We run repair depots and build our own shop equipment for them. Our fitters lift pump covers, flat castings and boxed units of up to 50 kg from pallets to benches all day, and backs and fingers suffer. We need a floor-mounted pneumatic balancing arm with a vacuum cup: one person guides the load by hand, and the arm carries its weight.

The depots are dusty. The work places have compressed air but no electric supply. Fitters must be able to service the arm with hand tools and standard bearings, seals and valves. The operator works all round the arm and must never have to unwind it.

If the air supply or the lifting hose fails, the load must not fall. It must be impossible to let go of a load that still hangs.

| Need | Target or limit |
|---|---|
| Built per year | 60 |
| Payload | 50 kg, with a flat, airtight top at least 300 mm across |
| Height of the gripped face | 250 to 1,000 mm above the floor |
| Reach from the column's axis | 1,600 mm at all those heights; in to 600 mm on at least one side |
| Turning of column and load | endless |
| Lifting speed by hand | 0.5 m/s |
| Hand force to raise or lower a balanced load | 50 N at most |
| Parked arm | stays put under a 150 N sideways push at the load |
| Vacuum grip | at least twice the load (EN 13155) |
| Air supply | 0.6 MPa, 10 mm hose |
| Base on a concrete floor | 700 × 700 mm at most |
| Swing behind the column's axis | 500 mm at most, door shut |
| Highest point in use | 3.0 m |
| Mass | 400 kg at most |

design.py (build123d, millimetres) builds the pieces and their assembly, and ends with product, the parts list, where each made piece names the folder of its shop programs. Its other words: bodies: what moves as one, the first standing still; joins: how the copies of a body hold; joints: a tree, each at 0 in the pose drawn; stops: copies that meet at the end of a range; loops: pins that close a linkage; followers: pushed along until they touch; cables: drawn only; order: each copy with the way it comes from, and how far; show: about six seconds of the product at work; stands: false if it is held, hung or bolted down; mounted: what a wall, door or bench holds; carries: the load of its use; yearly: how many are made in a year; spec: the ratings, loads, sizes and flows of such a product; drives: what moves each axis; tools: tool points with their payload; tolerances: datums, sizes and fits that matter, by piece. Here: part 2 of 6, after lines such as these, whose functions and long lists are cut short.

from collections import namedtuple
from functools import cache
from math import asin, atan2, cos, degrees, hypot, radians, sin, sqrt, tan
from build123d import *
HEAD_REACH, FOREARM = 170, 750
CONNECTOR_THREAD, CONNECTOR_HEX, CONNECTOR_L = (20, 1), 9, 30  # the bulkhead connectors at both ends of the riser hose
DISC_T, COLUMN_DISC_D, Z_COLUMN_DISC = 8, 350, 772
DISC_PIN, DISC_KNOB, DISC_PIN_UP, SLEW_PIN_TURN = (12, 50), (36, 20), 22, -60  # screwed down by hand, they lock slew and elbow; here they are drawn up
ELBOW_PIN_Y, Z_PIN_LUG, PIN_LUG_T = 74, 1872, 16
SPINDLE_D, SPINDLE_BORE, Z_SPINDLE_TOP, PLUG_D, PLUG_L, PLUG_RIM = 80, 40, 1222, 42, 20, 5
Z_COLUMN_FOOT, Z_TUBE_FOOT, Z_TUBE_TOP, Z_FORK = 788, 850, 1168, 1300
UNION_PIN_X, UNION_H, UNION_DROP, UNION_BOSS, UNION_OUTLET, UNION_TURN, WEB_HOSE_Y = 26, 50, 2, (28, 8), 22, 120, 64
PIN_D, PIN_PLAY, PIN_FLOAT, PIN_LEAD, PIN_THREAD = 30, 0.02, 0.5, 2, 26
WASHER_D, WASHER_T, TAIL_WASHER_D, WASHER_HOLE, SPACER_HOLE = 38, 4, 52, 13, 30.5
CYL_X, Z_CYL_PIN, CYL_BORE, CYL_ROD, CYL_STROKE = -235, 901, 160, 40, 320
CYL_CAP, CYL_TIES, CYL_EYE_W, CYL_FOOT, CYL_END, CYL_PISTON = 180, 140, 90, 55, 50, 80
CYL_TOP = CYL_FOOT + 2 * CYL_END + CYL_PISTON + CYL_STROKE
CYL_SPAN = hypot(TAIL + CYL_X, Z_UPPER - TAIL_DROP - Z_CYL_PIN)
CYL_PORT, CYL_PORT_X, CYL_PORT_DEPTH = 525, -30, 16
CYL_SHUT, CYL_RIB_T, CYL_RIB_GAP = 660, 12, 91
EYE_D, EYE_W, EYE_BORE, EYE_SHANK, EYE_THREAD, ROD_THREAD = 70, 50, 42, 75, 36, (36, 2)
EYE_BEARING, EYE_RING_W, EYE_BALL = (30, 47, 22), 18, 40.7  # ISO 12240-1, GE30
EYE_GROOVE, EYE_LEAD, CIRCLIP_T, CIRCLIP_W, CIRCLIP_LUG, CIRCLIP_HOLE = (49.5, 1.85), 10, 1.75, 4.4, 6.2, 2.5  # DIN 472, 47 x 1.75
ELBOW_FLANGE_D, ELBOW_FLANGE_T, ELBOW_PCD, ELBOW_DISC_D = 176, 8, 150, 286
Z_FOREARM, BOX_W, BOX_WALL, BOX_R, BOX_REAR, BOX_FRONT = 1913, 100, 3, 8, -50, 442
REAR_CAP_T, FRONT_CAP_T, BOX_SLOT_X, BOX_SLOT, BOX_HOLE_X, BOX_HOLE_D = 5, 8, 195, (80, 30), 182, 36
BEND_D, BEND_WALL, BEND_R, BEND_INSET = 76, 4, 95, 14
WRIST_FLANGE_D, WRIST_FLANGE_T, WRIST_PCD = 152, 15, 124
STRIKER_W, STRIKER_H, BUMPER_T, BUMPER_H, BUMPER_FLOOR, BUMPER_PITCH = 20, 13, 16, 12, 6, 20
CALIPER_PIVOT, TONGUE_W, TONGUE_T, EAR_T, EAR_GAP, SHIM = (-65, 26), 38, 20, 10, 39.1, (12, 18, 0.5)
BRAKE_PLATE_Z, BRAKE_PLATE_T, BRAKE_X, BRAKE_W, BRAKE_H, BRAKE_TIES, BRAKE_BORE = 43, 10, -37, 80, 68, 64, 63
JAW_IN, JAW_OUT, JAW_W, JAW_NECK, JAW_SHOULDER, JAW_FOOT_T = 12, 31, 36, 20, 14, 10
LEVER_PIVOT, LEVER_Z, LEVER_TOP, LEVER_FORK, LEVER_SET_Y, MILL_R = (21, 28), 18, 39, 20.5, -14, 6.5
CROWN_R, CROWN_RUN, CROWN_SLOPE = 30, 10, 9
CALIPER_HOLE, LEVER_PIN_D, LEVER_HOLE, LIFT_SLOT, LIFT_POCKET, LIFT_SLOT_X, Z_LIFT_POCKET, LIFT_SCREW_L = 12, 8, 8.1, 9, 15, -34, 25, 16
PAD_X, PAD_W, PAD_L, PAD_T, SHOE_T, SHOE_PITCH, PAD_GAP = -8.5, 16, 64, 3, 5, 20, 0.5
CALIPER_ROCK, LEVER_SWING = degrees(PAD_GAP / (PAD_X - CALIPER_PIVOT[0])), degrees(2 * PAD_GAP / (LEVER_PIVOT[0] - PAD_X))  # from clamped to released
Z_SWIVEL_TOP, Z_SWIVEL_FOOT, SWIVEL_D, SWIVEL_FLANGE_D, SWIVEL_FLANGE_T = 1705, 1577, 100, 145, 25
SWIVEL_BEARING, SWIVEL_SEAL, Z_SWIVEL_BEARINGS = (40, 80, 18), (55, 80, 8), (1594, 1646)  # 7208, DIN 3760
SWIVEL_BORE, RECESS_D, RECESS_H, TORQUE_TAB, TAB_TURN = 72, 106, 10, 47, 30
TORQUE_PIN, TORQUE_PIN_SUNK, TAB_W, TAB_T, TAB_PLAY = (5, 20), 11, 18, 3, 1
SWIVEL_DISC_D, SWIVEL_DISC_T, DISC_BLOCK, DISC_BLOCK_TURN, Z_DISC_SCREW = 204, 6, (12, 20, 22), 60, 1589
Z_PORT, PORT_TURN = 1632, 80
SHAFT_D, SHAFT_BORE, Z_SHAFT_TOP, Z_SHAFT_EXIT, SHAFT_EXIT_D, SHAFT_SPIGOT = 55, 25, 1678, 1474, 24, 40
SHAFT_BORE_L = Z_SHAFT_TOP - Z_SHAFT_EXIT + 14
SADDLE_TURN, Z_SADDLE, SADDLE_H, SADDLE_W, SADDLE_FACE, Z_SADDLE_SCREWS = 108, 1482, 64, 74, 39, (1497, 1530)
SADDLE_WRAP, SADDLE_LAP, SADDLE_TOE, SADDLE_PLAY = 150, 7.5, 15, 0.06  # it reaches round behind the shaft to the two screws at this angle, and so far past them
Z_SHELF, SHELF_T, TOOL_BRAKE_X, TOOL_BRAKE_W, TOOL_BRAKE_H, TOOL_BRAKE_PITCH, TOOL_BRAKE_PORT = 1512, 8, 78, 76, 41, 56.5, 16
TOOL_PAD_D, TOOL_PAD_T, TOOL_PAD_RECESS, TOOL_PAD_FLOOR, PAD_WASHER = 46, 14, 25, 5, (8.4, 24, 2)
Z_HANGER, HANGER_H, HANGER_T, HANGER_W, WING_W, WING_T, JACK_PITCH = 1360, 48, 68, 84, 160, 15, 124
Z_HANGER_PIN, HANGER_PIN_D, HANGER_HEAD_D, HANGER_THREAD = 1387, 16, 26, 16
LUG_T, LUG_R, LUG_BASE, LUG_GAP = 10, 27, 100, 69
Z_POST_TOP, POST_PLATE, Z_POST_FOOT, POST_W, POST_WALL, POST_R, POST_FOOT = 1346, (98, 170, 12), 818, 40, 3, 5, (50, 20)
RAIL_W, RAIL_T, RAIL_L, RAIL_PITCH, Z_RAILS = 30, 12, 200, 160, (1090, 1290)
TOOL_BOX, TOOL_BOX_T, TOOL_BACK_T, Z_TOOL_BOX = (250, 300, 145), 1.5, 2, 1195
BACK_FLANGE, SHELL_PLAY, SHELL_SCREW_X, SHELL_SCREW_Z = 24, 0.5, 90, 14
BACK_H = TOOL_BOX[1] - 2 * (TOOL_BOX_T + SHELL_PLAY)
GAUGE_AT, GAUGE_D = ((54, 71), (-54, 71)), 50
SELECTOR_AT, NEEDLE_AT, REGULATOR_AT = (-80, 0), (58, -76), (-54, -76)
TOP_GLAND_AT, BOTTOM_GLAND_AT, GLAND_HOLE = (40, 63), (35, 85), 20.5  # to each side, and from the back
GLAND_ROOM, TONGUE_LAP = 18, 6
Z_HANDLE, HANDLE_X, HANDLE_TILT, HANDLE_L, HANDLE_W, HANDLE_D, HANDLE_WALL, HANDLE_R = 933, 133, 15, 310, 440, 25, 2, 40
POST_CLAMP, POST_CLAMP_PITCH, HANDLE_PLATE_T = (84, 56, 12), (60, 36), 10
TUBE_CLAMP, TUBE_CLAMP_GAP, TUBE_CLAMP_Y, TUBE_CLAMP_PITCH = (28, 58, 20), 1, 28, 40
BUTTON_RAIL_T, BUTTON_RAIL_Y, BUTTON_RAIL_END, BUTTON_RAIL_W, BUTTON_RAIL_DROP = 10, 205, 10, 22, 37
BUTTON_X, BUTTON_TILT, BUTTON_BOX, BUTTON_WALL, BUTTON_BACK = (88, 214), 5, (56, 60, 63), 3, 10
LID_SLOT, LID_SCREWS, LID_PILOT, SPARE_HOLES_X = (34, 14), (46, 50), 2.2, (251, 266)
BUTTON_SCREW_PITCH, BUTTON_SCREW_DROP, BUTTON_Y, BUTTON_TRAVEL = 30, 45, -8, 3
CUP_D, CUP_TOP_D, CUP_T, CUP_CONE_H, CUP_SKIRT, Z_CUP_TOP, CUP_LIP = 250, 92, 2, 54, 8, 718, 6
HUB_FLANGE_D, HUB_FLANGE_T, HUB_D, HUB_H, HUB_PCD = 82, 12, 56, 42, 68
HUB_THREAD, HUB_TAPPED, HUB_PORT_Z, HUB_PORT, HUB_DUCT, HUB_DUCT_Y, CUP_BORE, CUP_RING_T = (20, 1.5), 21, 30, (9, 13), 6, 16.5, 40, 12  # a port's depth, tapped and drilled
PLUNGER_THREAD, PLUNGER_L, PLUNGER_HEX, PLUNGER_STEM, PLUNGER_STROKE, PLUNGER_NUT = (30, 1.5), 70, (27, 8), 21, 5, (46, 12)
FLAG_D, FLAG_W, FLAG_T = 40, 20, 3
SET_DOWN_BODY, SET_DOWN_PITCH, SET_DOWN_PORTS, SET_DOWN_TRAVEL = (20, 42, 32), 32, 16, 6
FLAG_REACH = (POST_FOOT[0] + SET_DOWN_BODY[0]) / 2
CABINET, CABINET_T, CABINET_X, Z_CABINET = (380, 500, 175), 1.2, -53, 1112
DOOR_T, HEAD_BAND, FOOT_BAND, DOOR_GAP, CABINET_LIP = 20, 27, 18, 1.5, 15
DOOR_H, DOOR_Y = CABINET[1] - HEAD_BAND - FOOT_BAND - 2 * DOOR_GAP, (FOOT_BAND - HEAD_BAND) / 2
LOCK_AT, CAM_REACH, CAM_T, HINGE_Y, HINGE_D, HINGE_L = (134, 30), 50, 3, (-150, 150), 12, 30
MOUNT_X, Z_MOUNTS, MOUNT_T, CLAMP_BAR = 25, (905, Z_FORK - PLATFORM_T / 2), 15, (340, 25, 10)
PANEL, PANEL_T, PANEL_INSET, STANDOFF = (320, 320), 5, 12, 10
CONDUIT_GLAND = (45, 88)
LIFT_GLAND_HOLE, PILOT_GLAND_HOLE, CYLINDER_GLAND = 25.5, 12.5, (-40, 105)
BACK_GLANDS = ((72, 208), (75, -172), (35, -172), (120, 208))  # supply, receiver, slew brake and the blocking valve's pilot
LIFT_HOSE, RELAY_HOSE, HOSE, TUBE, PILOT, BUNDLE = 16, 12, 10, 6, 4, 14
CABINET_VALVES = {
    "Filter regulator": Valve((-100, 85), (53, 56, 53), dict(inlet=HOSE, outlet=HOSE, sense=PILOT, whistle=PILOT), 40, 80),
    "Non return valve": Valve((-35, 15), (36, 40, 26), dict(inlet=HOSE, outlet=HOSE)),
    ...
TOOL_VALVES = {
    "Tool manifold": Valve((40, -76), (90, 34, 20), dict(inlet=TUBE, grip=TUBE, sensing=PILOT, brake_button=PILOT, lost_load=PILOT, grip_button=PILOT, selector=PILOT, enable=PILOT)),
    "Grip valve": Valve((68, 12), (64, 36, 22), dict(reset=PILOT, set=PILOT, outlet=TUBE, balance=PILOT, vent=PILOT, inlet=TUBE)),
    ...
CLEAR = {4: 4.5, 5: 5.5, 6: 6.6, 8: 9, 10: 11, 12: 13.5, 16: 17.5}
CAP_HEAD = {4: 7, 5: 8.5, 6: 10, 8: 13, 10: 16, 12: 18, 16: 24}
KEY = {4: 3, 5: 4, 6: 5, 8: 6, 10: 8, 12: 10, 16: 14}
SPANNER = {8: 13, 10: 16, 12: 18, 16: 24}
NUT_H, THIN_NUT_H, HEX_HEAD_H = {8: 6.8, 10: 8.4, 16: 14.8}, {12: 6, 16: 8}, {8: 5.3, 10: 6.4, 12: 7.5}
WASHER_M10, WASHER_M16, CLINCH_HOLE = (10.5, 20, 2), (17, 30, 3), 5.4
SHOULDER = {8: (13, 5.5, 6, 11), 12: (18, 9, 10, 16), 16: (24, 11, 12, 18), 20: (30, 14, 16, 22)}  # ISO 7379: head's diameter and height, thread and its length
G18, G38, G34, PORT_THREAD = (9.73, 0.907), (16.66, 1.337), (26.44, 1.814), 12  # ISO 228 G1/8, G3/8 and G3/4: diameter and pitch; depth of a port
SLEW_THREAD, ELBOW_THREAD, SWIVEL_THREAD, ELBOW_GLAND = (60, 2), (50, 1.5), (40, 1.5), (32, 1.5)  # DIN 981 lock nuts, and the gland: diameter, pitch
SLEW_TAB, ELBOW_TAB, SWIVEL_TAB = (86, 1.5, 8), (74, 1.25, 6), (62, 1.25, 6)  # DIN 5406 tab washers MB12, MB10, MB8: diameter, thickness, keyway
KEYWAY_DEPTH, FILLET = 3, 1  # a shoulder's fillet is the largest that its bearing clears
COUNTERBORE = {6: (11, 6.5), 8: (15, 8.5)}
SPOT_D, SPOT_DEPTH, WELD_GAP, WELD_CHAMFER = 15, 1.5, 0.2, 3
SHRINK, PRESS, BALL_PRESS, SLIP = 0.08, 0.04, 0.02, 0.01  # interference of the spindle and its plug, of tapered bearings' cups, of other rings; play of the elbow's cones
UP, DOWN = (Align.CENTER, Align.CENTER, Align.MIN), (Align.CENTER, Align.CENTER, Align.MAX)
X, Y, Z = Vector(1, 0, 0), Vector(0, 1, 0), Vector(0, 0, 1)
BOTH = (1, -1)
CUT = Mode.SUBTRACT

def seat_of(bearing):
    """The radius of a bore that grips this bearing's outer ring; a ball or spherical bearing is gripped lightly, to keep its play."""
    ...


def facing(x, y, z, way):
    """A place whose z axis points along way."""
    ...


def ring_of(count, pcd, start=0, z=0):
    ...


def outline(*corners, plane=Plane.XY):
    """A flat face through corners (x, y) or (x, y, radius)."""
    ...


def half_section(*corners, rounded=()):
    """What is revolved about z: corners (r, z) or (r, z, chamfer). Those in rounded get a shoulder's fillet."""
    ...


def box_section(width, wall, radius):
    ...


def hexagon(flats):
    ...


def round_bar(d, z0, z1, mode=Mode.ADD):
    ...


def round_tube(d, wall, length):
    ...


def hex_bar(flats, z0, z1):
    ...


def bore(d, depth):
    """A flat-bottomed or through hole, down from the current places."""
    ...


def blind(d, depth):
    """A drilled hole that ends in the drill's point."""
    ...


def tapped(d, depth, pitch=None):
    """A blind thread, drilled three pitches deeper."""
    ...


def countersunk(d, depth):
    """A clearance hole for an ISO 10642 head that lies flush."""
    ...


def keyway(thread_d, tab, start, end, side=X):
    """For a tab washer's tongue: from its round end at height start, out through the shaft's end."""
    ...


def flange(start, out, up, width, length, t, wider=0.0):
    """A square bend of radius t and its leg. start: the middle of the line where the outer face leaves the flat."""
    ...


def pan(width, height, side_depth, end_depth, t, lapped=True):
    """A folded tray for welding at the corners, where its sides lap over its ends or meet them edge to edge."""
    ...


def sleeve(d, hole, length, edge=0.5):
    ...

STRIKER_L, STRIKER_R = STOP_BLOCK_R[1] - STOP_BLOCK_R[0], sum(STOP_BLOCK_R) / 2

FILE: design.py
def make_rear_cap():
    with BuildPart() as p:
        with BuildSketch():
            RectangleRounded(BOX_W, BOX_W, BOX_R)
        extrude(amount=REAR_CAP_T)
    return p.part


def make_front_cap():
    with BuildPart() as p:
        with BuildSketch():
            RectangleRounded(BOX_W, BOX_W, BOX_R)
            Circle(BEND_D / 2 + WELD_GAP, mode=CUT)
        extrude(amount=FRONT_CAP_T)
    return p.part


BEND_RUN, BEND_DROP = FOREARM - BOX_FRONT - FRONT_CAP_T + BEND_INSET, Z_FOREARM - Z_SWIVEL_TOP - 5


def make_forearm_tube():
    return round_tube(BEND_D, BEND_WALL, BEND_RUN - BEND_R)


def make_drop_tube():
    return round_tube(BEND_D, BEND_WALL, BEND_DROP - BEND_R)


def make_wrist_flange():
    """Six bolts, and between them six jack screws that set the swivel plumb."""
    with BuildPart() as p:
        with BuildSketch():
            Circle(WRIST_FLANGE_D / 2)
            Circle(BEND_D / 2 + WELD_GAP, mode=CUT)
            with PolarLocations(WRIST_PCD / 2, 6):
                Circle(CLEAR[10] / 2, mode=CUT)
            with PolarLocations(WRIST_PCD / 2, 6, 30):
                Circle(8 / 2, mode=CUT)
        extrude(amount=WRIST_FLANGE_T)
    return p.part


def make_brake_tongue():
    pivot = ELBOW_DISC_D / 2 + CALIPER_PIVOT[0] + BOX_REAR - REAR_CAP_T
    with BuildPart() as p:
        extrude(outline((0, -TONGUE_W / 2), (pivot + 12, -TONGUE_W / 2, 3), (pivot + 12, TONGUE_W / 2, 3), (0, TONGUE_W / 2)), TONGUE_T)
        with Locations(facing(pivot, TONGUE_W / 2, TONGUE_T / 2, Y)):
            bore(CALIPER_HOLE, TONGUE_W)
    return p.part


def make_pin_lug():
    """Welded to the forearm's side; the origin is on the disc pin's axis."""
    side = BOX_W / 2 - ELBOW_PIN_Y
    with BuildPart() as p:
        with BuildSketch():
            add(outline((-18, side), (18, side), (18, 14, 6), (-18, 14, 6)))
            Circle(DISC_PIN[0] / 2, mode=CUT)
        extrude(amount=PIN_LUG_T)
    return p.part


BUMPER_Z = BUMPER_H / 2 - STRIKER_H


def make_striker():
    """Carries a bumper on each side; z = 0 lies on the forearm."""
    with BuildPart() as p:
        Box(STRIKER_L, STRIKER_W, STRIKER_H, align=DOWN)
        with Locations([facing(s * BUMPER_PITCH / 2, STRIKER_W / 2, BUMPER_Z, Y) for s in BOTH]):
            bore(4, STRIKER_W)
    return p.part


def make_elbow_bumper():
    """Polyurethane of 95 Shore A; a loaded swing at 0.5 m/s presses it in by 4 mm."""
    with BuildPart() as p:
        Box(STRIKER_L, BUMPER_H, BUMPER_T, align=UP)
        with Locations((0, 0, BUMPER_T)), GridLocations(BUMPER_PITCH, 0, 2, 1):
            bore(CLEAR[4], BUMPER_T)
            bore(CAP_HEAD[4] + 0.5, BUMPER_T - BUMPER_FLOOR)
    return p.part


# ---------------------------------------------------------------- calipers of slew and elbow

def make_brake_plate():
    back, front, half = BRAKE_X - BRAKE_W / 2, BRAKE_X + BRAKE_W / 2, BRAKE_W / 2
    with BuildPart() as p:
        with BuildSketch():
            add(outline((back, -half, 4), (front, -half, 4), (JAW_OUT, -JAW_W / 2, 4), (JAW_OUT, JAW_W / 2, 4), (front, half, 4), (back, half, 4)))
            with Locations((BRAKE_X, 0)):
                Circle(18 / 2, mode=CUT)
                with GridLocations(BRAKE_TIES, BRAKE_TIES, 2, 2):
                    Circle(6 / 2, mode=CUT)
        extrude(amount=BRAKE_PLATE_T)
    return p.part


def make_brake_ear():
    back, (px, pz) = BRAKE_X - BRAKE_W / 2, CALIPER_PIVOT
    with BuildPart() as p:
        with BuildSketch():
            add(outline((back, BRAKE_PLATE_Z), (back, pz - 14, 6), (px + 16, pz - 14, 6), (px + 16, BRAKE_PLATE_Z)))
            with Locations(CALIPER_PIVOT):
                Circle(CALIPER_HOLE / 2, mode=CUT)
        extrude(amount=EAR_T)
    return p.part


JAW_SEAT, LEVER_NOSE = -DISC_T - PAD_T - SHOE_T, PAD_T + SHOE_T
CROWN_APEX = LEVER_TOP + CROWN_RUN * tan(radians(CROWN_SLOPE))


def make_brake_jaw():
    """Hooks under the disc; its neck carries the lever."""
    toe, foot = PAD_X - PAD_W / 2, JAW_SEAT - JAW_FOOT_T
    with BuildPart() as p:
        extrude(outline((toe, JAW_SEAT), (toe, foot), (JAW_OUT, foot, 5), (JAW_OUT, BRAKE_PLATE_Z), (JAW_IN, BRAKE_PLATE_Z), (JAW_IN, JAW_SEAT, 8.5), plane=Plane.XZ), JAW_W / 2, both=True)
        with Locations([(JAW_OUT / 2, s * (JAW_NECK + JAW_W) / 2, JAW_SHOULDER) for s in BOTH]):
            Box(2 * JAW_OUT, JAW_W, BRAKE_PLATE_Z, align=UP, mode=CUT)
        with Locations(facing(LEVER_PIVOT[0], JAW_NECK / 2, LEVER_PIVOT[1], Y)):
            bore(LEVER_HOLE, JAW_NECK)
        with Locations([facing(PAD_X, s * SHOE_PITCH / 2, foot, -Z) for s in BOTH]):
            countersunk(5, JAW_FOOT_T)
    return p.part


def make_brake_lever():
    """The piston's rod bears on its crown, twice as far from the pivot as the pad at any tilt. The lift screw rides in an open slot, so that worn pads don't jam it."""
    near, far, tip, fork = PAD_X - PAD_W / 2, PAD_X + PAD_W / 2, BRAKE_X - CROWN_RUN, JAW_IN - 8
    with BuildPart() as p:
        extrude(outline((tip, LEVER_Z), (near, LEVER_Z, MILL_R), (near, LEVER_NOSE), (far, LEVER_NOSE), (far, LEVER_Z, MILL_R), (JAW_OUT, LEVER_Z), (JAW_OUT, LEVER_TOP),
                        (BRAKE_X + CROWN_RUN, LEVER_TOP), (BRAKE_X, CROWN_APEX, CROWN_R), (tip, LEVER_TOP), plane=Plane.XZ), JAW_W / 2, both=True)
        extrude(outline((fork, -LEVER_FORK / 2, MILL_R), (2 * JAW_OUT, -LEVER_FORK / 2), (2 * JAW_OUT, LEVER_FORK / 2), (fork, LEVER_FORK / 2, MILL_R)), CROWN_APEX, mode=CUT)
        for width, top in ((LIFT_SLOT, CROWN_APEX), (LIFT_POCKET, Z_LIFT_POCKET)):
            with BuildSketch():
                with Locations(((tip + LIFT_SLOT_X) / 2, 0)):
                    SlotCenterToCenter(LIFT_SLOT_X - tip, width)
            extrude(amount=top, mode=CUT)
        with Locations(facing(LEVER_PIVOT[0], JAW_W / 2, LEVER_PIVOT[1], Y)):
            bore(LEVER_PIN_D, JAW_W)
        with Locations(facing(JAW_OUT, LEVER_SET_Y, LEVER_PIVOT[1], X)):
            bore(4, JAW_OUT - LEVER_PIVOT[0])  # a set screw holds the pin, so that the lever comes out for new pads
        with Locations((PAD_X, 0, LEVER_TOP)), GridLocations(0, SHOE_PITCH, 1, 2):
            countersunk(5, LEVER_TOP)
    return p.part


def make_brake_shoe():
    """Backs the pad, which is bonded to it; it is screwed on from behind, so that no head can meet the disc."""
    with BuildPart() as p:
        Box(PAD_W, PAD_L, SHOE_T, align=UP)
        with Locations((0, 0, SHOE_T)), GridLocations(0, SHOE_PITCH, 1, 2):
            bore(5, SHOE_T)
    return p.part


def make_brake_pad():
    with BuildPart() as p:
        Box(PAD_W, PAD_L, PAD_T, align=UP)
    return p.part


# ---------------------------------------------------------------- swivel

def make_swivel_housing():
    top, r = Z_SWIVEL_TOP - Z_SWIVEL_FOOT, seat_of(SWIVEL_BEARING)
    lower, upper, under = Z_SWIVEL_BEARINGS[0] + SWIVEL_BEARING[2] - Z_SWIVEL_FOOT, Z_SWIVEL_BEARINGS[1] - Z_SWIVEL_FOOT, top - SWIVEL_FLANGE_T
    with BuildPart() as p:
        revolve(half_section((r, 0, 1), (SWIVEL_D / 2, 0, 0.5), (SWIVEL_D / 2, under), (SWIVEL_FLANGE_D / 2, under, 1), (SWIVEL_FLANGE_D / 2, top, 1), (RECESS_D / 2, top), (RECESS_D / 2, top - RECESS_H),
                             (r, top - RECESS_H, 1), (r, upper), (SWIVEL_BORE / 2, upper), (SWIVEL_BORE / 2, lower), (r, lower)), Axis.Z)
        with Locations(ring_of(6, WRIST_PCD, z=top)):
            bore(CLEAR[10], SWIVEL_FLANGE_T)
        with Locations(Rot(0, 0, TAB_TURN) * Pos(TORQUE_TAB, 0, top - RECESS_H)):
            blind(TORQUE_PIN[0], TORQUE_PIN_SUNK)
        with Locations([place * facing(0, 0, 0, X) for place in ring_of(4, SWIVEL_D, DISC_BLOCK_TURN, Z_DISC_SCREW - Z_SWIVEL_FOOT)]):
            bore(6, 12)
        with Locations(Rot(0, 0, PORT_TURN) * facing(SWIVEL_D / 2, 0, Z_PORT - Z_SWIVEL_FOOT, X)):
            bore(G18[0], 16)
    return p.part


def make_swivel_disc():
    with BuildPart() as p:
        round_bar(SWIVEL_DISC_D, 0, SWIVEL_DISC_T)
        round_bar(SHAFT_D + 3, 0, SWIVEL_DISC_T, CUT)
    return p.part


def make_disc_block():
    t, w, h = DISC_BLOCK
    with BuildPart() as p:
        with BuildSketch():
            add(outline((-w / 2, 0), (w / 2, 0), (w / 2, h, 2), (-w / 2, h, 2)))
            with Locations((0, Z_DISC_SCREW - Z_SWIVEL_FOOT)):
                Circle(CLEAR[6] / 2, mode=CUT)
        extrude(amount=t)
    return p.part


def saddle_screws(radius, base):
    """One in front under the shelf and two behind, at this radius and above this height."""
    return [Rot(0, 0, turn) * facing(radius, 0, z - base, X) for turn, z in ((0, Z_SADDLE_SCREWS[0]), *[(SADDLE_WRAP, z) for z in Z_SADDLE_SCREWS])]


def make_swivel_shaft():
    """Hangs on its lock nut. The tubes come down its bore and leave at the side; the saddle's screws end in its wall, 6.5 short of them. z = 0 lies on the hanger."""
    base = Z_HANGER + HANGER_H
    top, shoulder, thread = Z_SHAFT_TOP - base, Z_SWIVEL_BEARINGS[0] - base, Z_SWIVEL_BEARINGS[1] + SWIVEL_BEARING[2] - base
    r, journal, spigot, foot = SWIVEL_THREAD[0] / 2, (SWIVEL_BEARING[0] + BALL_PRESS) / 2, SHAFT_SPIGOT / 2 - 0.03, 2 - HANGER_H
    with BuildPart() as p:
        revolve(half_section((0, foot), (spigot, foot, 1), (spigot, 0), (SHAFT_D / 2, 0, 0.5), (SHAFT_D / 2, shoulder, 1.5), (journal, shoulder), (journal, thread - 5), (r - 1.2, thread - 5),
                             (r - 1.2, thread - 1), (r, thread - 1), (r, top, 1.2), (0, top)), Axis.Z)
        with Locations((0, 0, top)):
            blind(SHAFT_BORE, SHAFT_BORE_L)
        keyway(SWIVEL_THREAD[0], SWIVEL_TAB, thread, top, -X)
        with Locations(Rot(0, 0, -SADDLE_TURN) * facing(SHAFT_SPIGOT / 2, 0, Z_HANGER_PIN - base, X)):
            bore(HANGER_PIN_D, SHAFT_SPIGOT)
        with Locations(facing(-SHAFT_D / 2, 0, Z_SHAFT_EXIT - base, -X)):
            blind(SHAFT_EXIT_D, SHAFT_D / 2)
        with Locations(saddle_screws(SHAFT_D / 2, base)):
            bore(8, SHAFT_D / 2 - 8)
    return p.part


def make_brake_saddle():
    """Slides up the shaft, hooks round it and carries the tool brake on its shelf; the origin is on the shaft's axis."""
    shelf, end, half, face = Z_SHELF - Z_SADDLE, TOOL_BRAKE_X + TOOL_BRAKE_W / 2 + 2, SADDLE_W / 2, SADDLE_FACE
    heel, hook = -face * tan(radians(SADDLE_WRAP - 90) / 2), [tuple(Vector(r, SADDLE_LAP).rotate(Axis.Z, SADDLE_WRAP))[:2] for r in (face, 0)]
    with BuildPart() as p:
        extrude(outline((SADDLE_TOE, 0), (SADDLE_TOE, -half), (face, -half), (face, half), (face - 8, half, 12), (SADDLE_TOE, face), (heel, face), *hook), SADDLE_H)
        extrude(outline((face, -half), (end, -half, 3), (end, half, 3), (face, half), plane=Plane.XY.offset(shelf)), -SHELF_T)
        round_bar(SHAFT_D + SADDLE_PLAY, 0, SADDLE_H, CUT)
        with Locations(saddle_screws(face, Z_SADDLE)):
            bore(CLEAR[8], face / 2)
        with Locations((TOOL_BRAKE_X, 0, shelf)), GridLocations(TOOL_BRAKE_PITCH, TOOL_BRAKE_PITCH, 2, 2):
            bore(CLEAR[6], SHELF_T)
        with Locations((TOOL_BRAKE_X + TOOL_BRAKE_PORT, 0, shelf)):
            bore(SPOT_D, SHELF_T)
    return p.part


def make_tool_pad():
    with BuildPart() as p:
        revolve(half_section((CLEAR[8] / 2, 0), (TOOL_PAD_D / 2, 0), (TOOL_PAD_D / 2, TOOL_PAD_T, 1), (TOOL_PAD_RECESS / 2, TOOL_PAD_T),
                             (TOOL_PAD_RECESS / 2, TOOL_PAD_FLOOR), (CLEAR[8] / 2, TOOL_PAD_FLOOR)), Axis.Z)
    return p.part


# ---------------------------------------------------------------- post and tool box

def make_hanger_block():
    with BuildPart() as p:
        Box(HANGER_T, WING_W, WING_T, align=UP)
        Box(HANGER_T, HANGER_W, HANGER_H, align=UP)
        round_bar(SHAFT_SPIGOT, 0, HANGER_H, CUT)
        with Locations((0, 0, WING_T)), GridLocations(0, JACK_PITCH, 1, 2):
            bore(12, WING_T)
        with Locations(facing(HANGER_T / 2, 0, Z_HANGER_PIN - Z_HANGER, X)):
            bore(HANGER_PIN_D, HANGER_T)
    return p.part


HANGER_PIN_L = LUG_GAP + 2 * LUG_T + PIN_FLOAT


def make_hanger_pin():
    length, r = HANGER_PIN_L, HANGER_PIN_D / 2 - 0.03
    with BuildPart() as p:
        revolve(half_section((0, -length), (r, -length, 1), (r, 0), (HANGER_HEAD_D / 2, 0), (HANGER_HEAD_D / 2, 6, 2), (0, 6)), Axis.Z)
        with Locations(facing(0, 0, -length, -Z)):
            tapped(8, HANGER_THREAD)
    return p.part


def make_hanger_washer():
    return sleeve(HANGER_HEAD_D, CLEAR[8], WASHER_T, 1)


def make_hanger_lug():
    pin = Z_HANGER_PIN - Z_POST_TOP
    with BuildPart() as p:
        with BuildSketch():
            add(outline((-LUG_BASE / 2, 0), (LUG_BASE / 2, 0), (LUG_BASE / 2, 12), (20, pin + LUG_R, 26), (-20, pin + LUG_R, 26), (-LUG_BASE / 2, 12)))
            with Locations((0, pin)):
                Circle(HANGER_PIN_D / 2, mode=CUT)
        extrude(amount=LUG_T)
    return p.part


def make_post_plate():
    with BuildPart() as p:
        with BuildSketch():
            RectangleRounded(*POST_PLATE[:2], 5)
            Circle(12 / 2, mode=CUT)  # vents the post
        extrude(amount=POST_PLATE[2])
    return p.part


def square_tube(length):
    with BuildPart() as p:
        extrude(box_section(POST_W, POST_WALL, POST_R), length)
    return p.part


def make_post():
    return square_tube(Z_POST_TOP - POST_PLATE[2] - Z_POST_FOOT)


def make_post_foot():
    with BuildPart() as p:
        with BuildSketch():
            RectangleRounded(POST_FOOT[0], POST_FOOT[0], 6)
            Circle(PLUNGER_THREAD[0] / 2, mode=CUT)
        extrude(amount=POST_FOOT[1])
        with Locations([facing(-POST_FOOT[0] / 2, s * SET_DOWN_PITCH / 2, POST_FOOT[1] / 2, -X) for s in BOTH]):
            tapped(4, 11.5)  # for the set-down valve
    return p.part


def make_box_rail():
    with BuildPart() as p:
        Box(RAIL_W, RAIL_T, RAIL_L)
        with Locations([facing(RAIL_W / 2, 0, s * RAIL_PITCH / 2, X) for s in BOTH]):
            tapped(6, 12)
    return p.part


def valve_screws(at, size):
    """Two screws in a valve's ears, at opposite corners."""
    return [(at[0] + s * (size[0] / 2 + 5), at[1] + s * (size[1] / 2 - 6)) for s in BOTH]


GLAND_SIDES = ((1, TOP_GLAND_AT), (-1, BOTTOM_GLAND_AT))


def make_tool_box_back():
    """Its two tongues carry the glands, so that the shell comes off without loosening them."""
    t, width = TOOL_BACK_T, TOOL_BOX[0] - 2 * (TOOL_BOX_T + SHELL_PLAY)
    with BuildPart() as p:
        Box(width, BACK_H - 4 * t, t, align=UP)
        for s, (x, z) in GLAND_SIDES:
            flange((0, s * (BACK_H / 2 - 2 * t), 0), Y * s, Z, width, BACK_FLANGE, t)
            with Locations((0, s * (BACK_H - t) / 2, BACK_FLANGE)):
                Box(2 * (x + GLAND_ROOM + TONGUE_LAP), t, z + GLAND_ROOM + TONGUE_LAP - BACK_FLANGE, align=UP)
            with Locations([facing(side * x, s * BACK_H / 2, z, Y * s) for side in BOTH]):
                bore(GLAND_HOLE, t)
        with Locations([facing(x * SHELL_SCREW_X, y * BACK_H / 2, SHELL_SCREW_Z, Y * y) for x in BOTH for y in BOTH]):
            bore(CLINCH_HOLE, t)
        with Locations([(s * RAIL_PITCH / 2, z - Z_TOOL_BOX, t) for s in BOTH for z in Z_RAILS]):
            bore(CLEAR[6], t)
        with Locations([(x, y, t) for valve in TOOL_VALVES.values() for x, y in valve_screws(valve.at, valve.size)]):
            bore(CLINCH_HOLE, t)
    return p.part

def make_tool_box():
    (width, height, depth), t = TOOL_BOX, TOOL_BOX_T
    with BuildPart() as p:
        pan(width, height, depth, depth, t)
        for d, places in ((GAUGE_D, GAUGE_AT), (22, [SELECTOR_AT]), (16, [NEEDLE_AT]), (30, [REGULATOR_AT])):
            with Locations([(x, y, t) for x, y in places]):
                bore(d + 0.5, t)
        for s, (x, z) in GLAND_SIDES:
            with Locations((0, s * height / 2, depth)):
                Box(2 * (x + GLAND_ROOM), 2 * t, z + GLAND_ROOM, align=DOWN, mode=CUT)  # clears the glands
        with Locations([facing(x * SHELL_SCREW_X, y * height / 2, depth - SHELL_SCREW_Z, Y * y) for x in BOTH for y in BOTH]):
            bore(CLEAR[4], t)
    return p.part


# ---------------------------------------------------------------- handle

def clamp_plate(hole):
    with BuildPart() as p:
        with BuildSketch():
            RectangleRounded(*POST_CLAMP[:2], 2)
            with GridLocations(*POST_CLAMP_PITCH, 2, 2):
                Circle(hole / 2, mode=CUT)
        extrude(amount=POST_CLAMP[2])
    return p.part


def make_front_clamp_plate():
    return clamp_plate(8)


def make_rear_clamp_plate():
    return clamp_plate(CLEAR[8])


HANDLE_PLATE_X = HANDLE_X - TUBE_CLAMP[2] - HANDLE_PLATE_T


def make_handle_arm():
    return square_tube(HANDLE_PLATE_X - POST_W / 2 - POST_CLAMP[2])


def make_handle_plate():
    with BuildPart() as p:
        with BuildSketch():
            RectangleRounded(2 * TUBE_CLAMP_Y + TUBE_CLAMP[0], TUBE_CLAMP[1], 2)
            Circle(10 / 2, mode=CUT)  # drains the arm
            with GridLocations(2 * TUBE_CLAMP_Y, TUBE_CLAMP_PITCH, 2, 2):
                Circle(6 / 2, mode=CUT)
        extrude(amount=HANDLE_PLATE_T)
    return p.part


def make_tube_clamp():
    """One half; the tube lies along x through the origin."""
    width, height, t = TUBE_CLAMP
    with BuildPart() as p:
        with Locations((0, 0, TUBE_CLAMP_GAP / 2)):
            Box(width, height, t - TUBE_CLAMP_GAP / 2, align=UP)
        with Locations(facing(width / 2, 0, 0, X)):
            bore(HANDLE_D, width)
        with Locations((0, 0, t)), GridLocations(0, TUBE_CLAMP_PITCH, 1, 2):
            bore(CLEAR[6], t)
            bore(*COUNTERBORE[6])
    return p.part


def make_handle_half():
    with BuildPart() as p:
        with BuildLine():
            FilletPolyline((0, 0), (0, HANDLE_W / 2), (HANDLE_L, HANDLE_W / 2), (HANDLE_L, 0), radius=HANDLE_R)
        with BuildSketch(Plane.XZ):
            Circle(HANDLE_D / 2)
            Circle(HANDLE_D / 2 - HANDLE_WALL, mode=CUT)
        sweep()
    return p.part


def make_button_rail():
    a, b, w, top = BUTTON_RAIL_END, HANDLE_L - BUTTON_RAIL_END, BUTTON_RAIL_W, -HANDLE_D / 2
    low, high = -BUTTON_RAIL_DROP - w / 2, -BUTTON_RAIL_DROP + w / 2
    with BuildPart() as p:
        with BuildSketch():
            add(outline((a, top), (a, low, 28), (b, low, 28), (b, top), (b - w, top), (b - w, high, 8), (a + w, high, 8), (a + w, top)))
            with Locations([Pos(x, -BUTTON_RAIL_DROP) * Rot(0, 0, -BUTTON_TILT) for x in BUTTON_X]), GridLocations(BUTTON_SCREW_PITCH, 0, 2, 1):
                Circle(CLEAR[5] / 2, mode=CUT)
            with Locations([(x, -BUTTON_RAIL_DROP) for x in SPARE_HOLES_X]):
                Circle(CLEAR[4] / 2, mode=CUT)
        extrude(amount=BUTTON_RAIL_T)
    return p.part


def make_button_box():
    """Shut below by its lid; its thick wall, at +y, lies on the rail. z = 0 is its top."""
    length, width, height = BUTTON_BOX
    with BuildPart() as p:
        Box(length, width, height, align=DOWN)
        fillet(p.edges().filter_by(Axis.Z), 2)
        with Locations((0, (BUTTON_WALL - BUTTON_BACK) / 2, -BUTTON_WALL)):
            Box(length - 2 * BUTTON_WALL, width - BUTTON_WALL - BUTTON_BACK, height, align=DOWN, mode=CUT)
        with Locations((0, BUTTON_Y, 0)):
            bore(22.5, BUTTON_WALL)
        with GridLocations(*LID_SCREWS, 2, 2):
            Box(7, 7, height, align=DOWN)
            round_bar(LID_PILOT, -height, 10 - height, CUT)
        with Locations([facing(s * BUTTON_SCREW_PITCH / 2, width / 2, -BUTTON_SCREW_DROP, Y) for s in BOTH]):
            bore(6, BUTTON_BACK)
    return p.part


def make_button_lid():
    """The tubes pass its slot; z = 0 lies on the box."""
    with BuildPart() as p:
        with BuildSketch():
            RectangleRounded(*BUTTON_BOX[:2], 2)
            with Locations((0, BUTTON_Y)):
                SlotOverall(*LID_SLOT, mode=CUT)
            with GridLocations(*LID_SCREWS, 2, 2):
                Circle(3.2 / 2, mode=CUT)
        extrude(amount=-BUTTON_WALL)
    return p.part


# ---------------------------------------------------------------- cup

CUP_PROFILE = ((CUP_BORE / 2, CUP_T), (CUP_TOP_D / 2, CUP_T), (CUP_D / 2 - CUP_T, CUP_CONE_H), (CUP_D / 2 - CUP_T, CUP_CONE_H + CUP_SKIRT))
CUP_R = 6


def make_suction_cup():
    """Spun, mouth up; the profile is its inside."""
    (r0, z0), (r1, z1), (r2, z2), (r3, z3) = CUP_PROFILE
    slope = atan2(z2 - z1, r2 - r1)
    a, b = CUP_T * tan(slope / 2), CUP_T * tan(radians(45) - slope / 2)
    with BuildPart() as p:
        revolve(outline((r0, z0), (r1, z1, CUP_R), (r2, z2, CUP_R), (r3, z3), (r3 + CUP_T, z3), (r2 + CUP_T, z2 - b, CUP_R + CUP_T), (r1 + a, 0, CUP_R + CUP_T), (r0, 0), plane=Plane.XZ), Axis.Z)
        with Locations(ring_of(4, HUB_PCD, 45, CUP_T)):
            bore(CLEAR[5], CUP_T)
    return p.part


def make_cup_hub():
    """Two G1/8 ports on spot faces, each with a duct of its own into the cup: the ejector draws through one, and the vacuum is felt through the other, in which no air flows."""
    with BuildPart() as p:
        revolve(half_section((0, 0), (HUB_FLANGE_D / 2, 0, 0.5), (HUB_FLANGE_D / 2, HUB_FLANGE_T, 1), (HUB_D / 2, HUB_FLANGE_T), (HUB_D / 2, HUB_H, 2), (0, HUB_H)), Axis.Z)
        with Locations((0, 0, HUB_H)):
            tapped(HUB_THREAD[0], HUB_TAPPED, HUB_THREAD[1])
        with Locations(ring_of(4, HUB_PCD, 45, HUB_FLANGE_T)):
            bore(CLEAR[5], HUB_FLANGE_T)
        with Locations([facing(0, s * HUB_D / 2, HUB_PORT_Z, Y * s) for s in BOTH]):
            bore(SPOT_D, SPOT_DEPTH)
            bore(G18[0], HUB_PORT[0])
            blind(8.8, HUB_PORT[1])
        with Locations([facing(0, s * HUB_DUCT_Y, 0, -Z) for s in BOTH]):
            blind(HUB_DUCT, HUB_PORT_Z)
    return p.part


def make_valve_flag():
    """Clamped between the hub and the plunger's hexagon, with its tongue under the set-down valve."""
    with BuildPart() as p:
        with BuildSketch():
            Circle(FLAG_D / 2)
            with Locations((-FLAG_REACH / 2, 0)):
                SlotCenterToCenter(FLAG_REACH, FLAG_W)
            Circle(HUB_THREAD[0] / 2 + 0.25, mode=CUT)
        extrude(amount=FLAG_T)
    return p.part


def make_cup_ring():
    """Clamps the cup from inside. Its holes are blind, so that no air leaks in along the screws."""
    with BuildPart() as p:
        round_bar(HUB_FLANGE_D, 0, CUP_RING_T)
        round_bar(CUP_BORE, 0, CUP_RING_T, CUT)
        with Locations([place * Rot(180, 0, 0) for place in ring_of(4, HUB_PCD, 45)]):
            tapped(5, 7.5)
    return p.part


# ---------------------------------------------------------------- cabinet

PANEL_SCREWS = [(x * (PANEL[0] / 2 - PANEL_INSET), y * (PANEL[1] / 2 - PANEL_INSET)) for x in BOTH for y in BOTH]
CABINET_SCREWS = [(CABINET_X + s * MOUNT_X, z - Z_CABINET) for z in Z_MOUNTS for s in BOTH]
JAMB = CABINET[2] - DOOR_T - 0.2


def make_cabinet():
    """Roof and floor run on over the door and end in bands."""
    (width, height, depth), t = CABINET, CABINET_T
    with BuildPart() as p:
        pan(width, height, JAMB, depth - 2 * t, t, lapped=False)
        for s, band in ((1, HEAD_BAND), (-1, FOOT_BAND)):
            flange((0, s * height / 2, depth - 2 * t), Z, Y * -s, width - 2 * t - 2 * WELD_GAP, band, t)
            ear = band - t - WELD_GAP
            with Locations([(x * (width - t) / 2, s * (height / 2 - band + ear / 2), JAMB) for x in BOTH]):
                Box(t, ear, depth - JAMB - t - WELD_GAP, align=UP)
        for d, places in ((CLEAR[8], CABINET_SCREWS), (GLAND_HOLE, BACK_GLANDS[:3]), (PILOT_GLAND_HOLE, BACK_GLANDS[3:]), (8.7, PANEL_SCREWS)):
            with Locations([(x, y, t) for x, y in places]):
                bore(d, t)
        with Locations(facing(CONDUIT_GLAND[0], height / 2, CONDUIT_GLAND[1], Y)):
            bore(GLAND_HOLE, t)
        with Locations(facing(width / 2, *CYLINDER_GLAND, X)):
            bore(LIFT_GLAND_HOLE, t)
    return p.part


def make_cabinet_clamp_bar():
    """Lies inside under the screws' heads, and spreads a push on the cabinet over its thin back."""
    with BuildPart() as p:
        Box(*CLAMP_BAR, align=UP)
        with Locations([(CABINET_X + s * MOUNT_X, 0, CLAMP_BAR[2]) for s in BOTH]):
            bore(CLEAR[8], CLAMP_BAR[2])
    return p.part


def make_cabinet_jamb():
    """An angle, spot welded inside each side; the door shuts on it."""
    t, length = CABINET_T, DOOR_H - 1
    with BuildPart() as p:
        Box(2 * (CABINET_LIP - 2 * t), length, t, align=UP)
        flange((CABINET_LIP - 2 * t, 0, 0), X, Z, length, CABINET_LIP, t)
    return p.part


def make_cabinet_door():
    with BuildPart() as p:
        pan(CABINET[0], DOOR_H, DOOR_T, DOOR_T, CABINET_T)
        with Locations((*LOCK_AT, CABINET_T)):
            bore(22.5, CABINET_T)
    return p.part


def make_lock_cam():
    with BuildPart() as p:
        with BuildSketch():
            add(outline((-10, -10, 9), (CAM_REACH, -10, 8), (CAM_REACH, 10, 8), (-10, 10, 9)))
            Rectangle(8.2, 8.2, mode=CUT)
        extrude(amount=CAM_T)
    return p.part


def make_valve_panel():
    with BuildPart() as p:
        with BuildSketch():
            RectangleRounded(*PANEL, 5)
            with Locations(PANEL_SCREWS):
                Circle(CLEAR[6] / 2, mode=CUT)
            with Locations([at for valve in CABINET_VALVES.values() for at in valve_screws(valve.at, valve.size)]):
                Circle(4 / 2, mode=CUT)
        extrude(amount=PANEL_T)
    return p.part


# ---------------------------------------------------------------- standard parts

def shank(d, length, top=0):
    tip = min(0.6, 0.12 * d)
    return [(0, -length), (d / 2, -length, tip), (d / 2, top)]


def key_socket(flats, top, depth):
    extrude(Plane.XY.offset(top) * hexagon(flats), depth, -Z, mode=CUT)


def chamfered_hex(flats, height):
    hex_bar(flats, 0, height)
    corner, edge = flats / sqrt(3), 0.062 * flats
    revolve(half_section((0, 0), (flats / 2, 0), (corner + 0.01, edge), (corner + 0.01, height - edge), (flats / 2, height), (0, height)), Axis.Z, mode=Mode.INTERSECT)


@cache
def cap_screw(d, length):
    with BuildPart() as p:
        revolve(half_section(*shank(d, length), (CAP_HEAD[d] / 2, 0), (CAP_HEAD[d] / 2, d, d / 10), (0, d)), Axis.Z)
        key_socket(KEY[d], d, 0.55 * d)
    return p.part


@cache
def button_screw(d, length):
    with BuildPart() as p:
        revolve(half_section(*shank(d, length), (0.95 * d, 0), (0.95 * d, 0.1 * d), (0.75 * d, 0.36 * d), (0.42 * d, 0.55 * d), (0, 0.55 * d)), Axis.Z)
        key_socket(0.6 * d, 0.55 * d, 0.33 * d)
    return p.part


@cache
def sunk_screw(d, length):
    with BuildPart() as p:
        revolve(half_section(*shank(d, length, -0.62 * d), (1.12 * d, 0), (0, 0)), Axis.Z)
        key_socket(0.6 * d, 0, 0.44 * d)
    return p.part


@cache
def hex_bolt(d, length):
    with BuildPart() as p:
        chamfered_hex(SPANNER[d], HEX_HEAD_H[d])
        revolve(half_section(*shank(d, length), (0, 0)), Axis.Z)
    return p.part


@cache
def set_screw(d, length):
    with BuildPart() as p:
        revolve(half_section(*shank(d, length), (0, 0)), Axis.Z)
        key_socket(d / 2, 0, 0.6 * d)
    return p.part


@cache
def threaded_rod(d, length):
    with BuildPart() as p:
        revolve(half_section(*shank(d, length), (0, 0)), Axis.Z)
    return p.part


@cache
def shoulder_screw(d, length):
    """ISO 7379; z = 0 is the shoulder's end."""
    head_d, head_h, thread_d, thread_l = SHOULDER[d]
    with BuildPart() as p:
        revolve(half_section(*shank(thread_d, thread_l), (d / 2 - 0.02, 0), (d / 2 - 0.02, length), (head_d / 2, length), (head_d / 2, length + head_h, 0.5), (0, length + head_h)), Axis.Z)
        key_socket(d / 2, length + head_h, 0.4 * d)
    return p.part


@cache
def nut(d, flats, height, nylon=0):
    with BuildPart() as p:
        chamfered_hex(flats, height)
        round_bar(d, 0, height, CUT)
        if nylon:
            revolve(half_section((d / 2, height), (0.47 * flats, height), (0.4 * flats, height + nylon), (d / 2, height + nylon)), Axis.Z)
    return p.part


def full_nut(d):
    return nut(d, SPANNER[d], NUT_H[d])


def thin_nut(d):
    return nut(d, SPANNER[d], THIN_NUT_H[d])


def nylon_nut(d):
    return nut(d, SPANNER[d], NUT_H[d], 0.3 * d)


@cache
def plain_ring(hole, d, height):
    with BuildPart() as p:
        round_bar(d, 0, height)
        round_bar(hole, 0, height, CUT)
    return p.part


def heat_set_insert():
    with BuildPart() as p:
        round_bar(6, -8, 0)
        round_bar(5, -8, 0, CUT)
    return p.part


def clinch_nut():
    with BuildPart() as p:
        revolve(half_section((2, -0.9), (CLINCH_HOLE / 2, -0.9), (CLINCH_HOLE / 2, 0), (3.95, 0), (3.95, 2), (2, 2)), Axis.Z)
    return p.part


@cache
def dowel(d, length):
    with BuildPart() as p:
        revolve(half_section((0, 0), (d / 2, 0, d / 10), (d / 2, length, d / 10), (0, length)), Axis.Z)
    return p.part


@cache
def ball_bearing(hole, d, width):
    """Inner and outer ring; the row of balls and the seals go with the outer."""
    split, middle, row = (hole + 0.32 * (d - hole)) / 2, width / 2, width / 4
    with BuildPart() as inner:
        revolve(half_section((hole / 2, 0, 0.6), (split, 0), (split, middle - row), (split - 2, middle), (split, middle + row), (split, width), (hole / 2, width, 0.6)), Axis.Z)
    split += 0.02
    with BuildPart() as outer:
        revolve(half_section((split, 0.4), (d / 2 - 4, 0.4), (d / 2 - 4, 0), (d / 2, 0, 0.6), (d / 2, width, 0.6), (d / 2 - 4, width), (d / 2 - 4, width - 0.4), (split, width - 0.4),
                             (split, middle + row), (split - 2, middle), (split, middle - row)), Axis.Z)
    return inner.part, outer.part


@cache
def roller_bearing(hole, d, width):
    """A spherical roller bearing: the inner ring with both rows of rollers, and the outer ring with its hollow raceway."""
    race, rib, cage = 0.45 * d, hole / 2 + (d - hole) / 8, 1
    with BuildPart() as inner:
        revolve(half_section((hole / 2, 0, 0.6), (rib, 0), (rib, cage), (d / 2, cage), (d / 2, width - cage), (rib, width - cage), (rib, width), (hole / 2, width, 0.6)), Axis.Z)
        with Locations((0, 0, width / 2)):
            Sphere(race - 0.02, mode=Mode.INTERSECT)
    with BuildPart() as outer:
        revolve(half_section((rib, 0), (d / 2, 0, 0.6), (d / 2, width, 0.6), (rib, width)), Axis.Z)
        with Locations((0, 0, width / 2)):
            Sphere(race, mode=CUT)
    return inner.part, outer.part


@cache
def taper_bearing(hole, d, width):
    """Cone with its rollers, back face on z = 0, and cup, back face on z = width."""
    small, large, rib = d / 2 - 0.33 * (d - hole) / 2 - 0.5, d / 2 - 2, hole / 2 + 0.45 * (d - hole) / 2
    with BuildPart() as cone:
        revolve(half_section((hole / 2, 0, FILLET), (rib, 0), (rib, 3), (large, 5), (small, width - 1.5), (hole / 2, width - 1.5)), Axis.Z)
    with BuildPart() as cup:
        revolve(half_section((large + 0.05, 5), (d / 2, 5), (d / 2, width, 0.5), (small + 0.05, width), (small + 0.05, width - 1.5)), Axis.Z)
    return cone.part, cup.part


@cache
def shaft_seal(hole, d, width):
    """DIN 3760: a case, and a lip that runs on the shaft."""
    with BuildPart() as p:
        revolve(half_section((hole / 2 + 1, 0), (d / 2, 0), (d / 2, width), (d / 2 - 2, width), (d / 2 - 2, 2), (hole / 2 + 3, 2), (hole / 2 + 3, width - 1), (hole / 2, width - 1), (hole / 2, width - 3)), Axis.Z)
    return p.part


def v_ring(seat, section, height):
    """Its body is stretched on its seat, and is drawn 2% into it; its lip, 10.5 high when free, runs on a face."""
    r = seat / 2
    with BuildPart() as p:
        revolve(half_section((r - 1.2, 0), (r + section, 0), (r + section, 3.4), (r + 1.5, 4), (r + section + 0.3, height - 1), (r + section, height), (r + section - 1, height), (r - 1.2, 5)), Axis.Z)
    return p.part


@cache
def lock_nut(thread, d, height):
    """DIN 981."""
    with BuildPart() as p:
        revolve(half_section((thread / 2, 0), (d / 2 - 5, 0), (d / 2, 3), (d / 2, height), (thread / 2, height)), Axis.Z)
        with PolarLocations(d / 2, 4):
            Box(6, 7, height, align=UP, mode=CUT)
    return p.part


def tab_washer(thread, nut_d, d, t, key):
    """DIN 5406. Its tongue lies in the shaft's keyway, on +x, and the tab on that side is folded into the nut's slot."""
    root, slot = nut_d / 2 - 4, nut_d / 2 - 2.9
    rise = (d / 2 - root) * tan(radians(25))
    with BuildPart() as p:
        revolve(half_section((thread / 2, 0), (root, 0), (d / 2, rise), (d / 2, rise + t), (root, t), (thread / 2, t)), Axis.Z)
        with PolarLocations(d / 2, 17):
            Box(d - 2 * root + 1, 6.5, rise + t, align=UP, mode=CUT)
        extrude(outline((root - 1, 0), (slot + t, 0), (slot + t, 7), (slot, 7), (slot, t), (root - 1, t), plane=Plane.XZ), 3, both=True)
        with Locations((thread / 2, 0, 0)):
            Box(2 * KEYWAY_DEPTH - 1, key - 0.2, t, align=UP)
    return p.part


def spherical_bearing():
    """Inner and outer ring; the origin is the sphere's centre."""
    hole, d, width = EYE_BEARING
    with BuildPart() as inner:
        Sphere(EYE_BALL / 2 - 0.03)
        Box(d, d, width, mode=Mode.INTERSECT)
        Hole(hole / 2)
    with BuildPart() as outer:
        Cylinder(d / 2, EYE_RING_W)
        Sphere(EYE_BALL / 2, mode=CUT)
    return inner.part, outer.part


def circlip():
    """DIN 472, as it sits in its groove: widest at its back, with a lug on each side of the gap."""
    r, taper, opening = EYE_GROOVE[0] / 2, 1, 20
    with BuildPart() as p:
        with BuildSketch():
            Circle(r)
            with Locations((taper, 0)):
                Circle(r - CIRCLIP_W + taper, mode=CUT)
            add(outline((0, 0), *[(r, s * r * tan(radians(opening))) for s in BOTH]), mode=CUT)
            with Locations([Rot(0, 0, s * opening) * Pos(r - CIRCLIP_LUG / 2, 0) for s in BOTH]):
                Circle(CIRCLIP_LUG / 2)
                Circle(CIRCLIP_HOLE / 2, mode=CUT)
        extrude(amount=CIRCLIP_T)
    return p.part


def tapping_screw():
    """ISO 7049, ST2.9 x 9.5."""
    with BuildPart() as p:
        revolve(half_section((0, -9.5), (0.3, -9.5), (1.45, -7.2), (1.45, 0), (2.75, 0), (2.75, 1.4), (1.8, 2.4), (0, 2.4)), Axis.Z)
        with Locations((0, 0, 2.4)), PolarLocations(0, 2, angular_range=180):
            Box(3, 0.7, 1.4, align=DOWN, mode=CUT)
    return p.part


def weld_elbow():
    """Butt welded to both tubes, with the seams ground flush; the origin is where their axes meet."""
    with BuildPart() as p:
        with BuildSketch(Plane.YZ.offset(-BEND_R)):
            Circle(BEND_D / 2)
            Circle(BEND_D / 2 - BEND_WALL, mode=CUT)
        revolve(axis=Axis((-BEND_R, 0, -BEND_R), Y), revolution_arc=90)
    return p.part


CYL_PORTS = [Location(Plane((CYL_PORT_X, CYL_CAP / 2 + 4, CYL_PORT), -Z, Y)), facing(-CYL_CAP / 2 - 4, 0, CYL_FOOT + CYL_TOP - CYL_PORT, -X)]  # air, vent


def lift_cylinder():
    """Barrel with caps, tie rods and rear eye, whose pin is the origin; and the piston with its rod."""
    plate, tie, chamber = 14, 16, CYL_FOOT + CYL_END
    with BuildPart() as barrel:
        extrude(outline((-30, CYL_FOOT), (-30, -30, 29), (30, -30, 29), (30, CYL_FOOT), plane=Plane.XZ), CYL_EYE_W / 2, both=True)
        with BuildSketch(Plane.XY.offset(CYL_FOOT), Plane.XY.offset(CYL_TOP - plate)):
            RectangleRounded(CYL_CAP, CYL_CAP, 20)
        extrude(amount=plate)
        round_bar(CYL_BORE + 12, CYL_FOOT, CYL_TOP)
        revolve(half_section((CYL_BORE / 2 + 4, chamber), (CYL_BORE / 2 + 7, chamber), (CYL_BORE / 2 + 7, CYL_TOP - CYL_END), (CYL_BORE / 2 + 4, CYL_TOP - CYL_END)), Axis.Z, mode=CUT)
        round_bar(65, CYL_TOP, CYL_TOP + 15)
        with GridLocations(CYL_TIES, CYL_TIES, 2, 2):
            round_bar(tie, CYL_FOOT - 18, CYL_TOP + 20)
        for x in BOTH:
            for y in BOTH:
                for z in (CYL_FOOT - 13, CYL_TOP):
                    extrude(Pos(x * CYL_TIES / 2, y * CYL_TIES / 2, z) * hexagon(24), 13, Z)
        with Locations(CYL_PORTS):
            round_bar(36, -30, 0)
            bore(G34[0], CYL_PORT_DEPTH)
        round_bar(CYL_BORE, chamber, CYL_TOP - CYL_END, CUT)
        round_bar(CYL_ROD + 0.1, chamber, CYL_TOP + 15, CUT)
        with Locations(facing(0, CYL_EYE_W / 2, 0, Y)):
            bore(PIN_D + 0.04, CYL_EYE_W)
    piston, tip = chamber + CYL_SPAN - CYL_SHUT, CYL_SPAN - EYE_SHANK + EYE_THREAD
    with BuildPart() as rod:
        r = CYL_BORE / 2 - 0.05
        revolve(half_section((0, piston), (r, piston, 2), (r, piston + CYL_PISTON, 2), (CYL_ROD / 2, piston + CYL_PISTON), (CYL_ROD / 2, tip - 56), (18, tip - 56), (18, tip, 1.5), (0, tip)), Axis.Z)
    return barrel.part, rod.part


# Released, the lever hangs on the head of the lift screw, by the inner end of what the slot leaves of it
LIFT_BEARS_X = BRAKE_X + sqrt(SHOULDER[8][0] ** 2 - LIFT_SLOT ** 2) / 2
BRAKE_LIFT = (LEVER_PIVOT[0] - LIFT_BEARS_X) * tan(radians(LEVER_SWING))
Z_BRAKE_ROD = Z_LIFT_POCKET + BRAKE_LIFT + LIFT_SCREW_L


def brake_cylinder():
    """Single-acting with a return spring; z = 0 is its foot."""
    cap, rod_end = 15, Z_BRAKE_ROD - BRAKE_PLATE_Z - BRAKE_PLATE_T
    with BuildPart() as case:
        round_bar(BRAKE_BORE + 7, 0, BRAKE_H)
        with BuildSketch(Plane.XY.offset(BRAKE_H)):
            RectangleRounded(BRAKE_W, BRAKE_W, 4)
        extrude(amount=-cap)
        with Locations((0, 0, BRAKE_H)), GridLocations(BRAKE_TIES, BRAKE_TIES, 2, 2):
            bore(CLEAR[6], cap)
            bore(*COUNTERBORE[6])
        with Locations(facing(0, -BRAKE_W / 2, 28, -Y)):
            round_bar(15, -8, 0)
            bore(G18[0], 10)
        round_bar(BRAKE_BORE, 5, 27, CUT)
        round_bar(BRAKE_BORE - 2, 27, 36, CUT)
        round_bar(16.1, 0, 5, CUT)
    with BuildPart() as piston:
        revolve(half_section((0, rod_end), (8, rod_end), (8, 15), (BRAKE_BORE / 2 - 0.05, 15), (BRAKE_BORE / 2 - 0.05, 27), (0, 27)), Axis.Z)
        with Locations(facing(0, 0, rod_end, -Z)):
            bore(6, 14)
    return case.part, piston.part


TOOL_PAD_Z = Z_SWIVEL_FOOT - SWIVEL_DISC_T - 1 - TOOL_PAD_T - Z_SHELF


def compact_cylinder():
    """Bore 63, single-acting with a return spring; z = 0 is its foot."""
    with BuildPart() as case:
        with BuildSketch():
            RectangleRounded(TOOL_BRAKE_W, TOOL_BRAKE_W, 3)
        extrude(amount=TOOL_BRAKE_H)
        round_bar(63, 14, 29, CUT)
        round_bar(16.1, 29, TOOL_BRAKE_H, CUT)
        with Locations([facing(x * TOOL_BRAKE_PITCH / 2, y * TOOL_BRAKE_PITCH / 2, 0, -Z) for x in BOTH for y in BOTH]):
            bore(6, 12)
        with Locations(facing(TOOL_BRAKE_PORT, 0, 0, -Z)):
            bore(G18[0], 8)
    with BuildPart() as piston:
        revolve(half_section((0, 14), (31.45, 14), (31.45, 24), (8, 24), (8, TOOL_PAD_Z), (0, TOOL_PAD_Z)), Axis.Z)
        with Locations((0, 0, TOOL_PAD_Z)):
            bore(8, 13)
    return case.part, piston.part


UNION_SEAT = Z_SPINDLE_TOP + PLUG_RIM + CONNECTOR_HEX - Z_FORK + UNION_DROP


def column_union():
    """The stem screws into the riser's connector, by an 8 mm key through the outlet, and carries the body on its own bearing. The outlet's boss rises through the cap; z = 0 is the flange's top."""
    seat, flange_t, race, (boss_d, boss_h) = UNION_SEAT, 8, (5 - UNION_H, 12 - UNION_H), UNION_BOSS
    with BuildPart() as stem:
        round_bar(G38[0], seat - 9, seat)
        round_bar(22, seat, seat + 8)
        round_bar(20, seat, 20 - UNION_H)
        round_bar(28, *race)
        round_bar(7.5, seat - 9, 20 - UNION_H, CUT)
        key_socket(8, 20 - UNION_H, 10)
    with BuildPart() as body:
        revolve(half_section((10.03, -UNION_H), (20, -UNION_H, 3), (20, -flange_t), (32, -flange_t), (32, 0), (boss_d / 2, 0), (boss_d / 2, boss_h), (G38[0] / 2, boss_h),
                             (G38[0] / 2, boss_h - PORT_THREAD), (5, boss_h - PORT_THREAD), (5, 22 - UNION_H), (10.03, 22 - UNION_H)), Axis.Z)
        round_bar(28.06, *race, CUT)
        with Locations((UNION_PIN_X, 0, 0)):
            bore(5, flange_t)
    return stem.part, body.part


def riser_connector():
    """G3/8 outside its wall, push-in inside; z = 0 is the hexagon's seat."""
    with BuildPart() as p:
        hex_bar(22, 0, CONNECTOR_HEX)
        round_bar(CONNECTOR_THREAD[0], -CONNECTOR_L, 0)
        with Locations((0, 0, CONNECTOR_HEX)):
            bore(G38[0], 10)
            bore(7, CONNECTOR_L)
        round_bar(HOSE, -CONNECTOR_L, 20 - CONNECTOR_L, CUT)
    return p.part


SWIVEL_UNION_H, UNION_PORT_PCD, UNION_BARB_PCD, UNION_SPIGOT, UNION_BARB = 84, 30, 16, 12, 8
UNION_TUBES = (TUBE, PILOT, PILOT, PILOT)
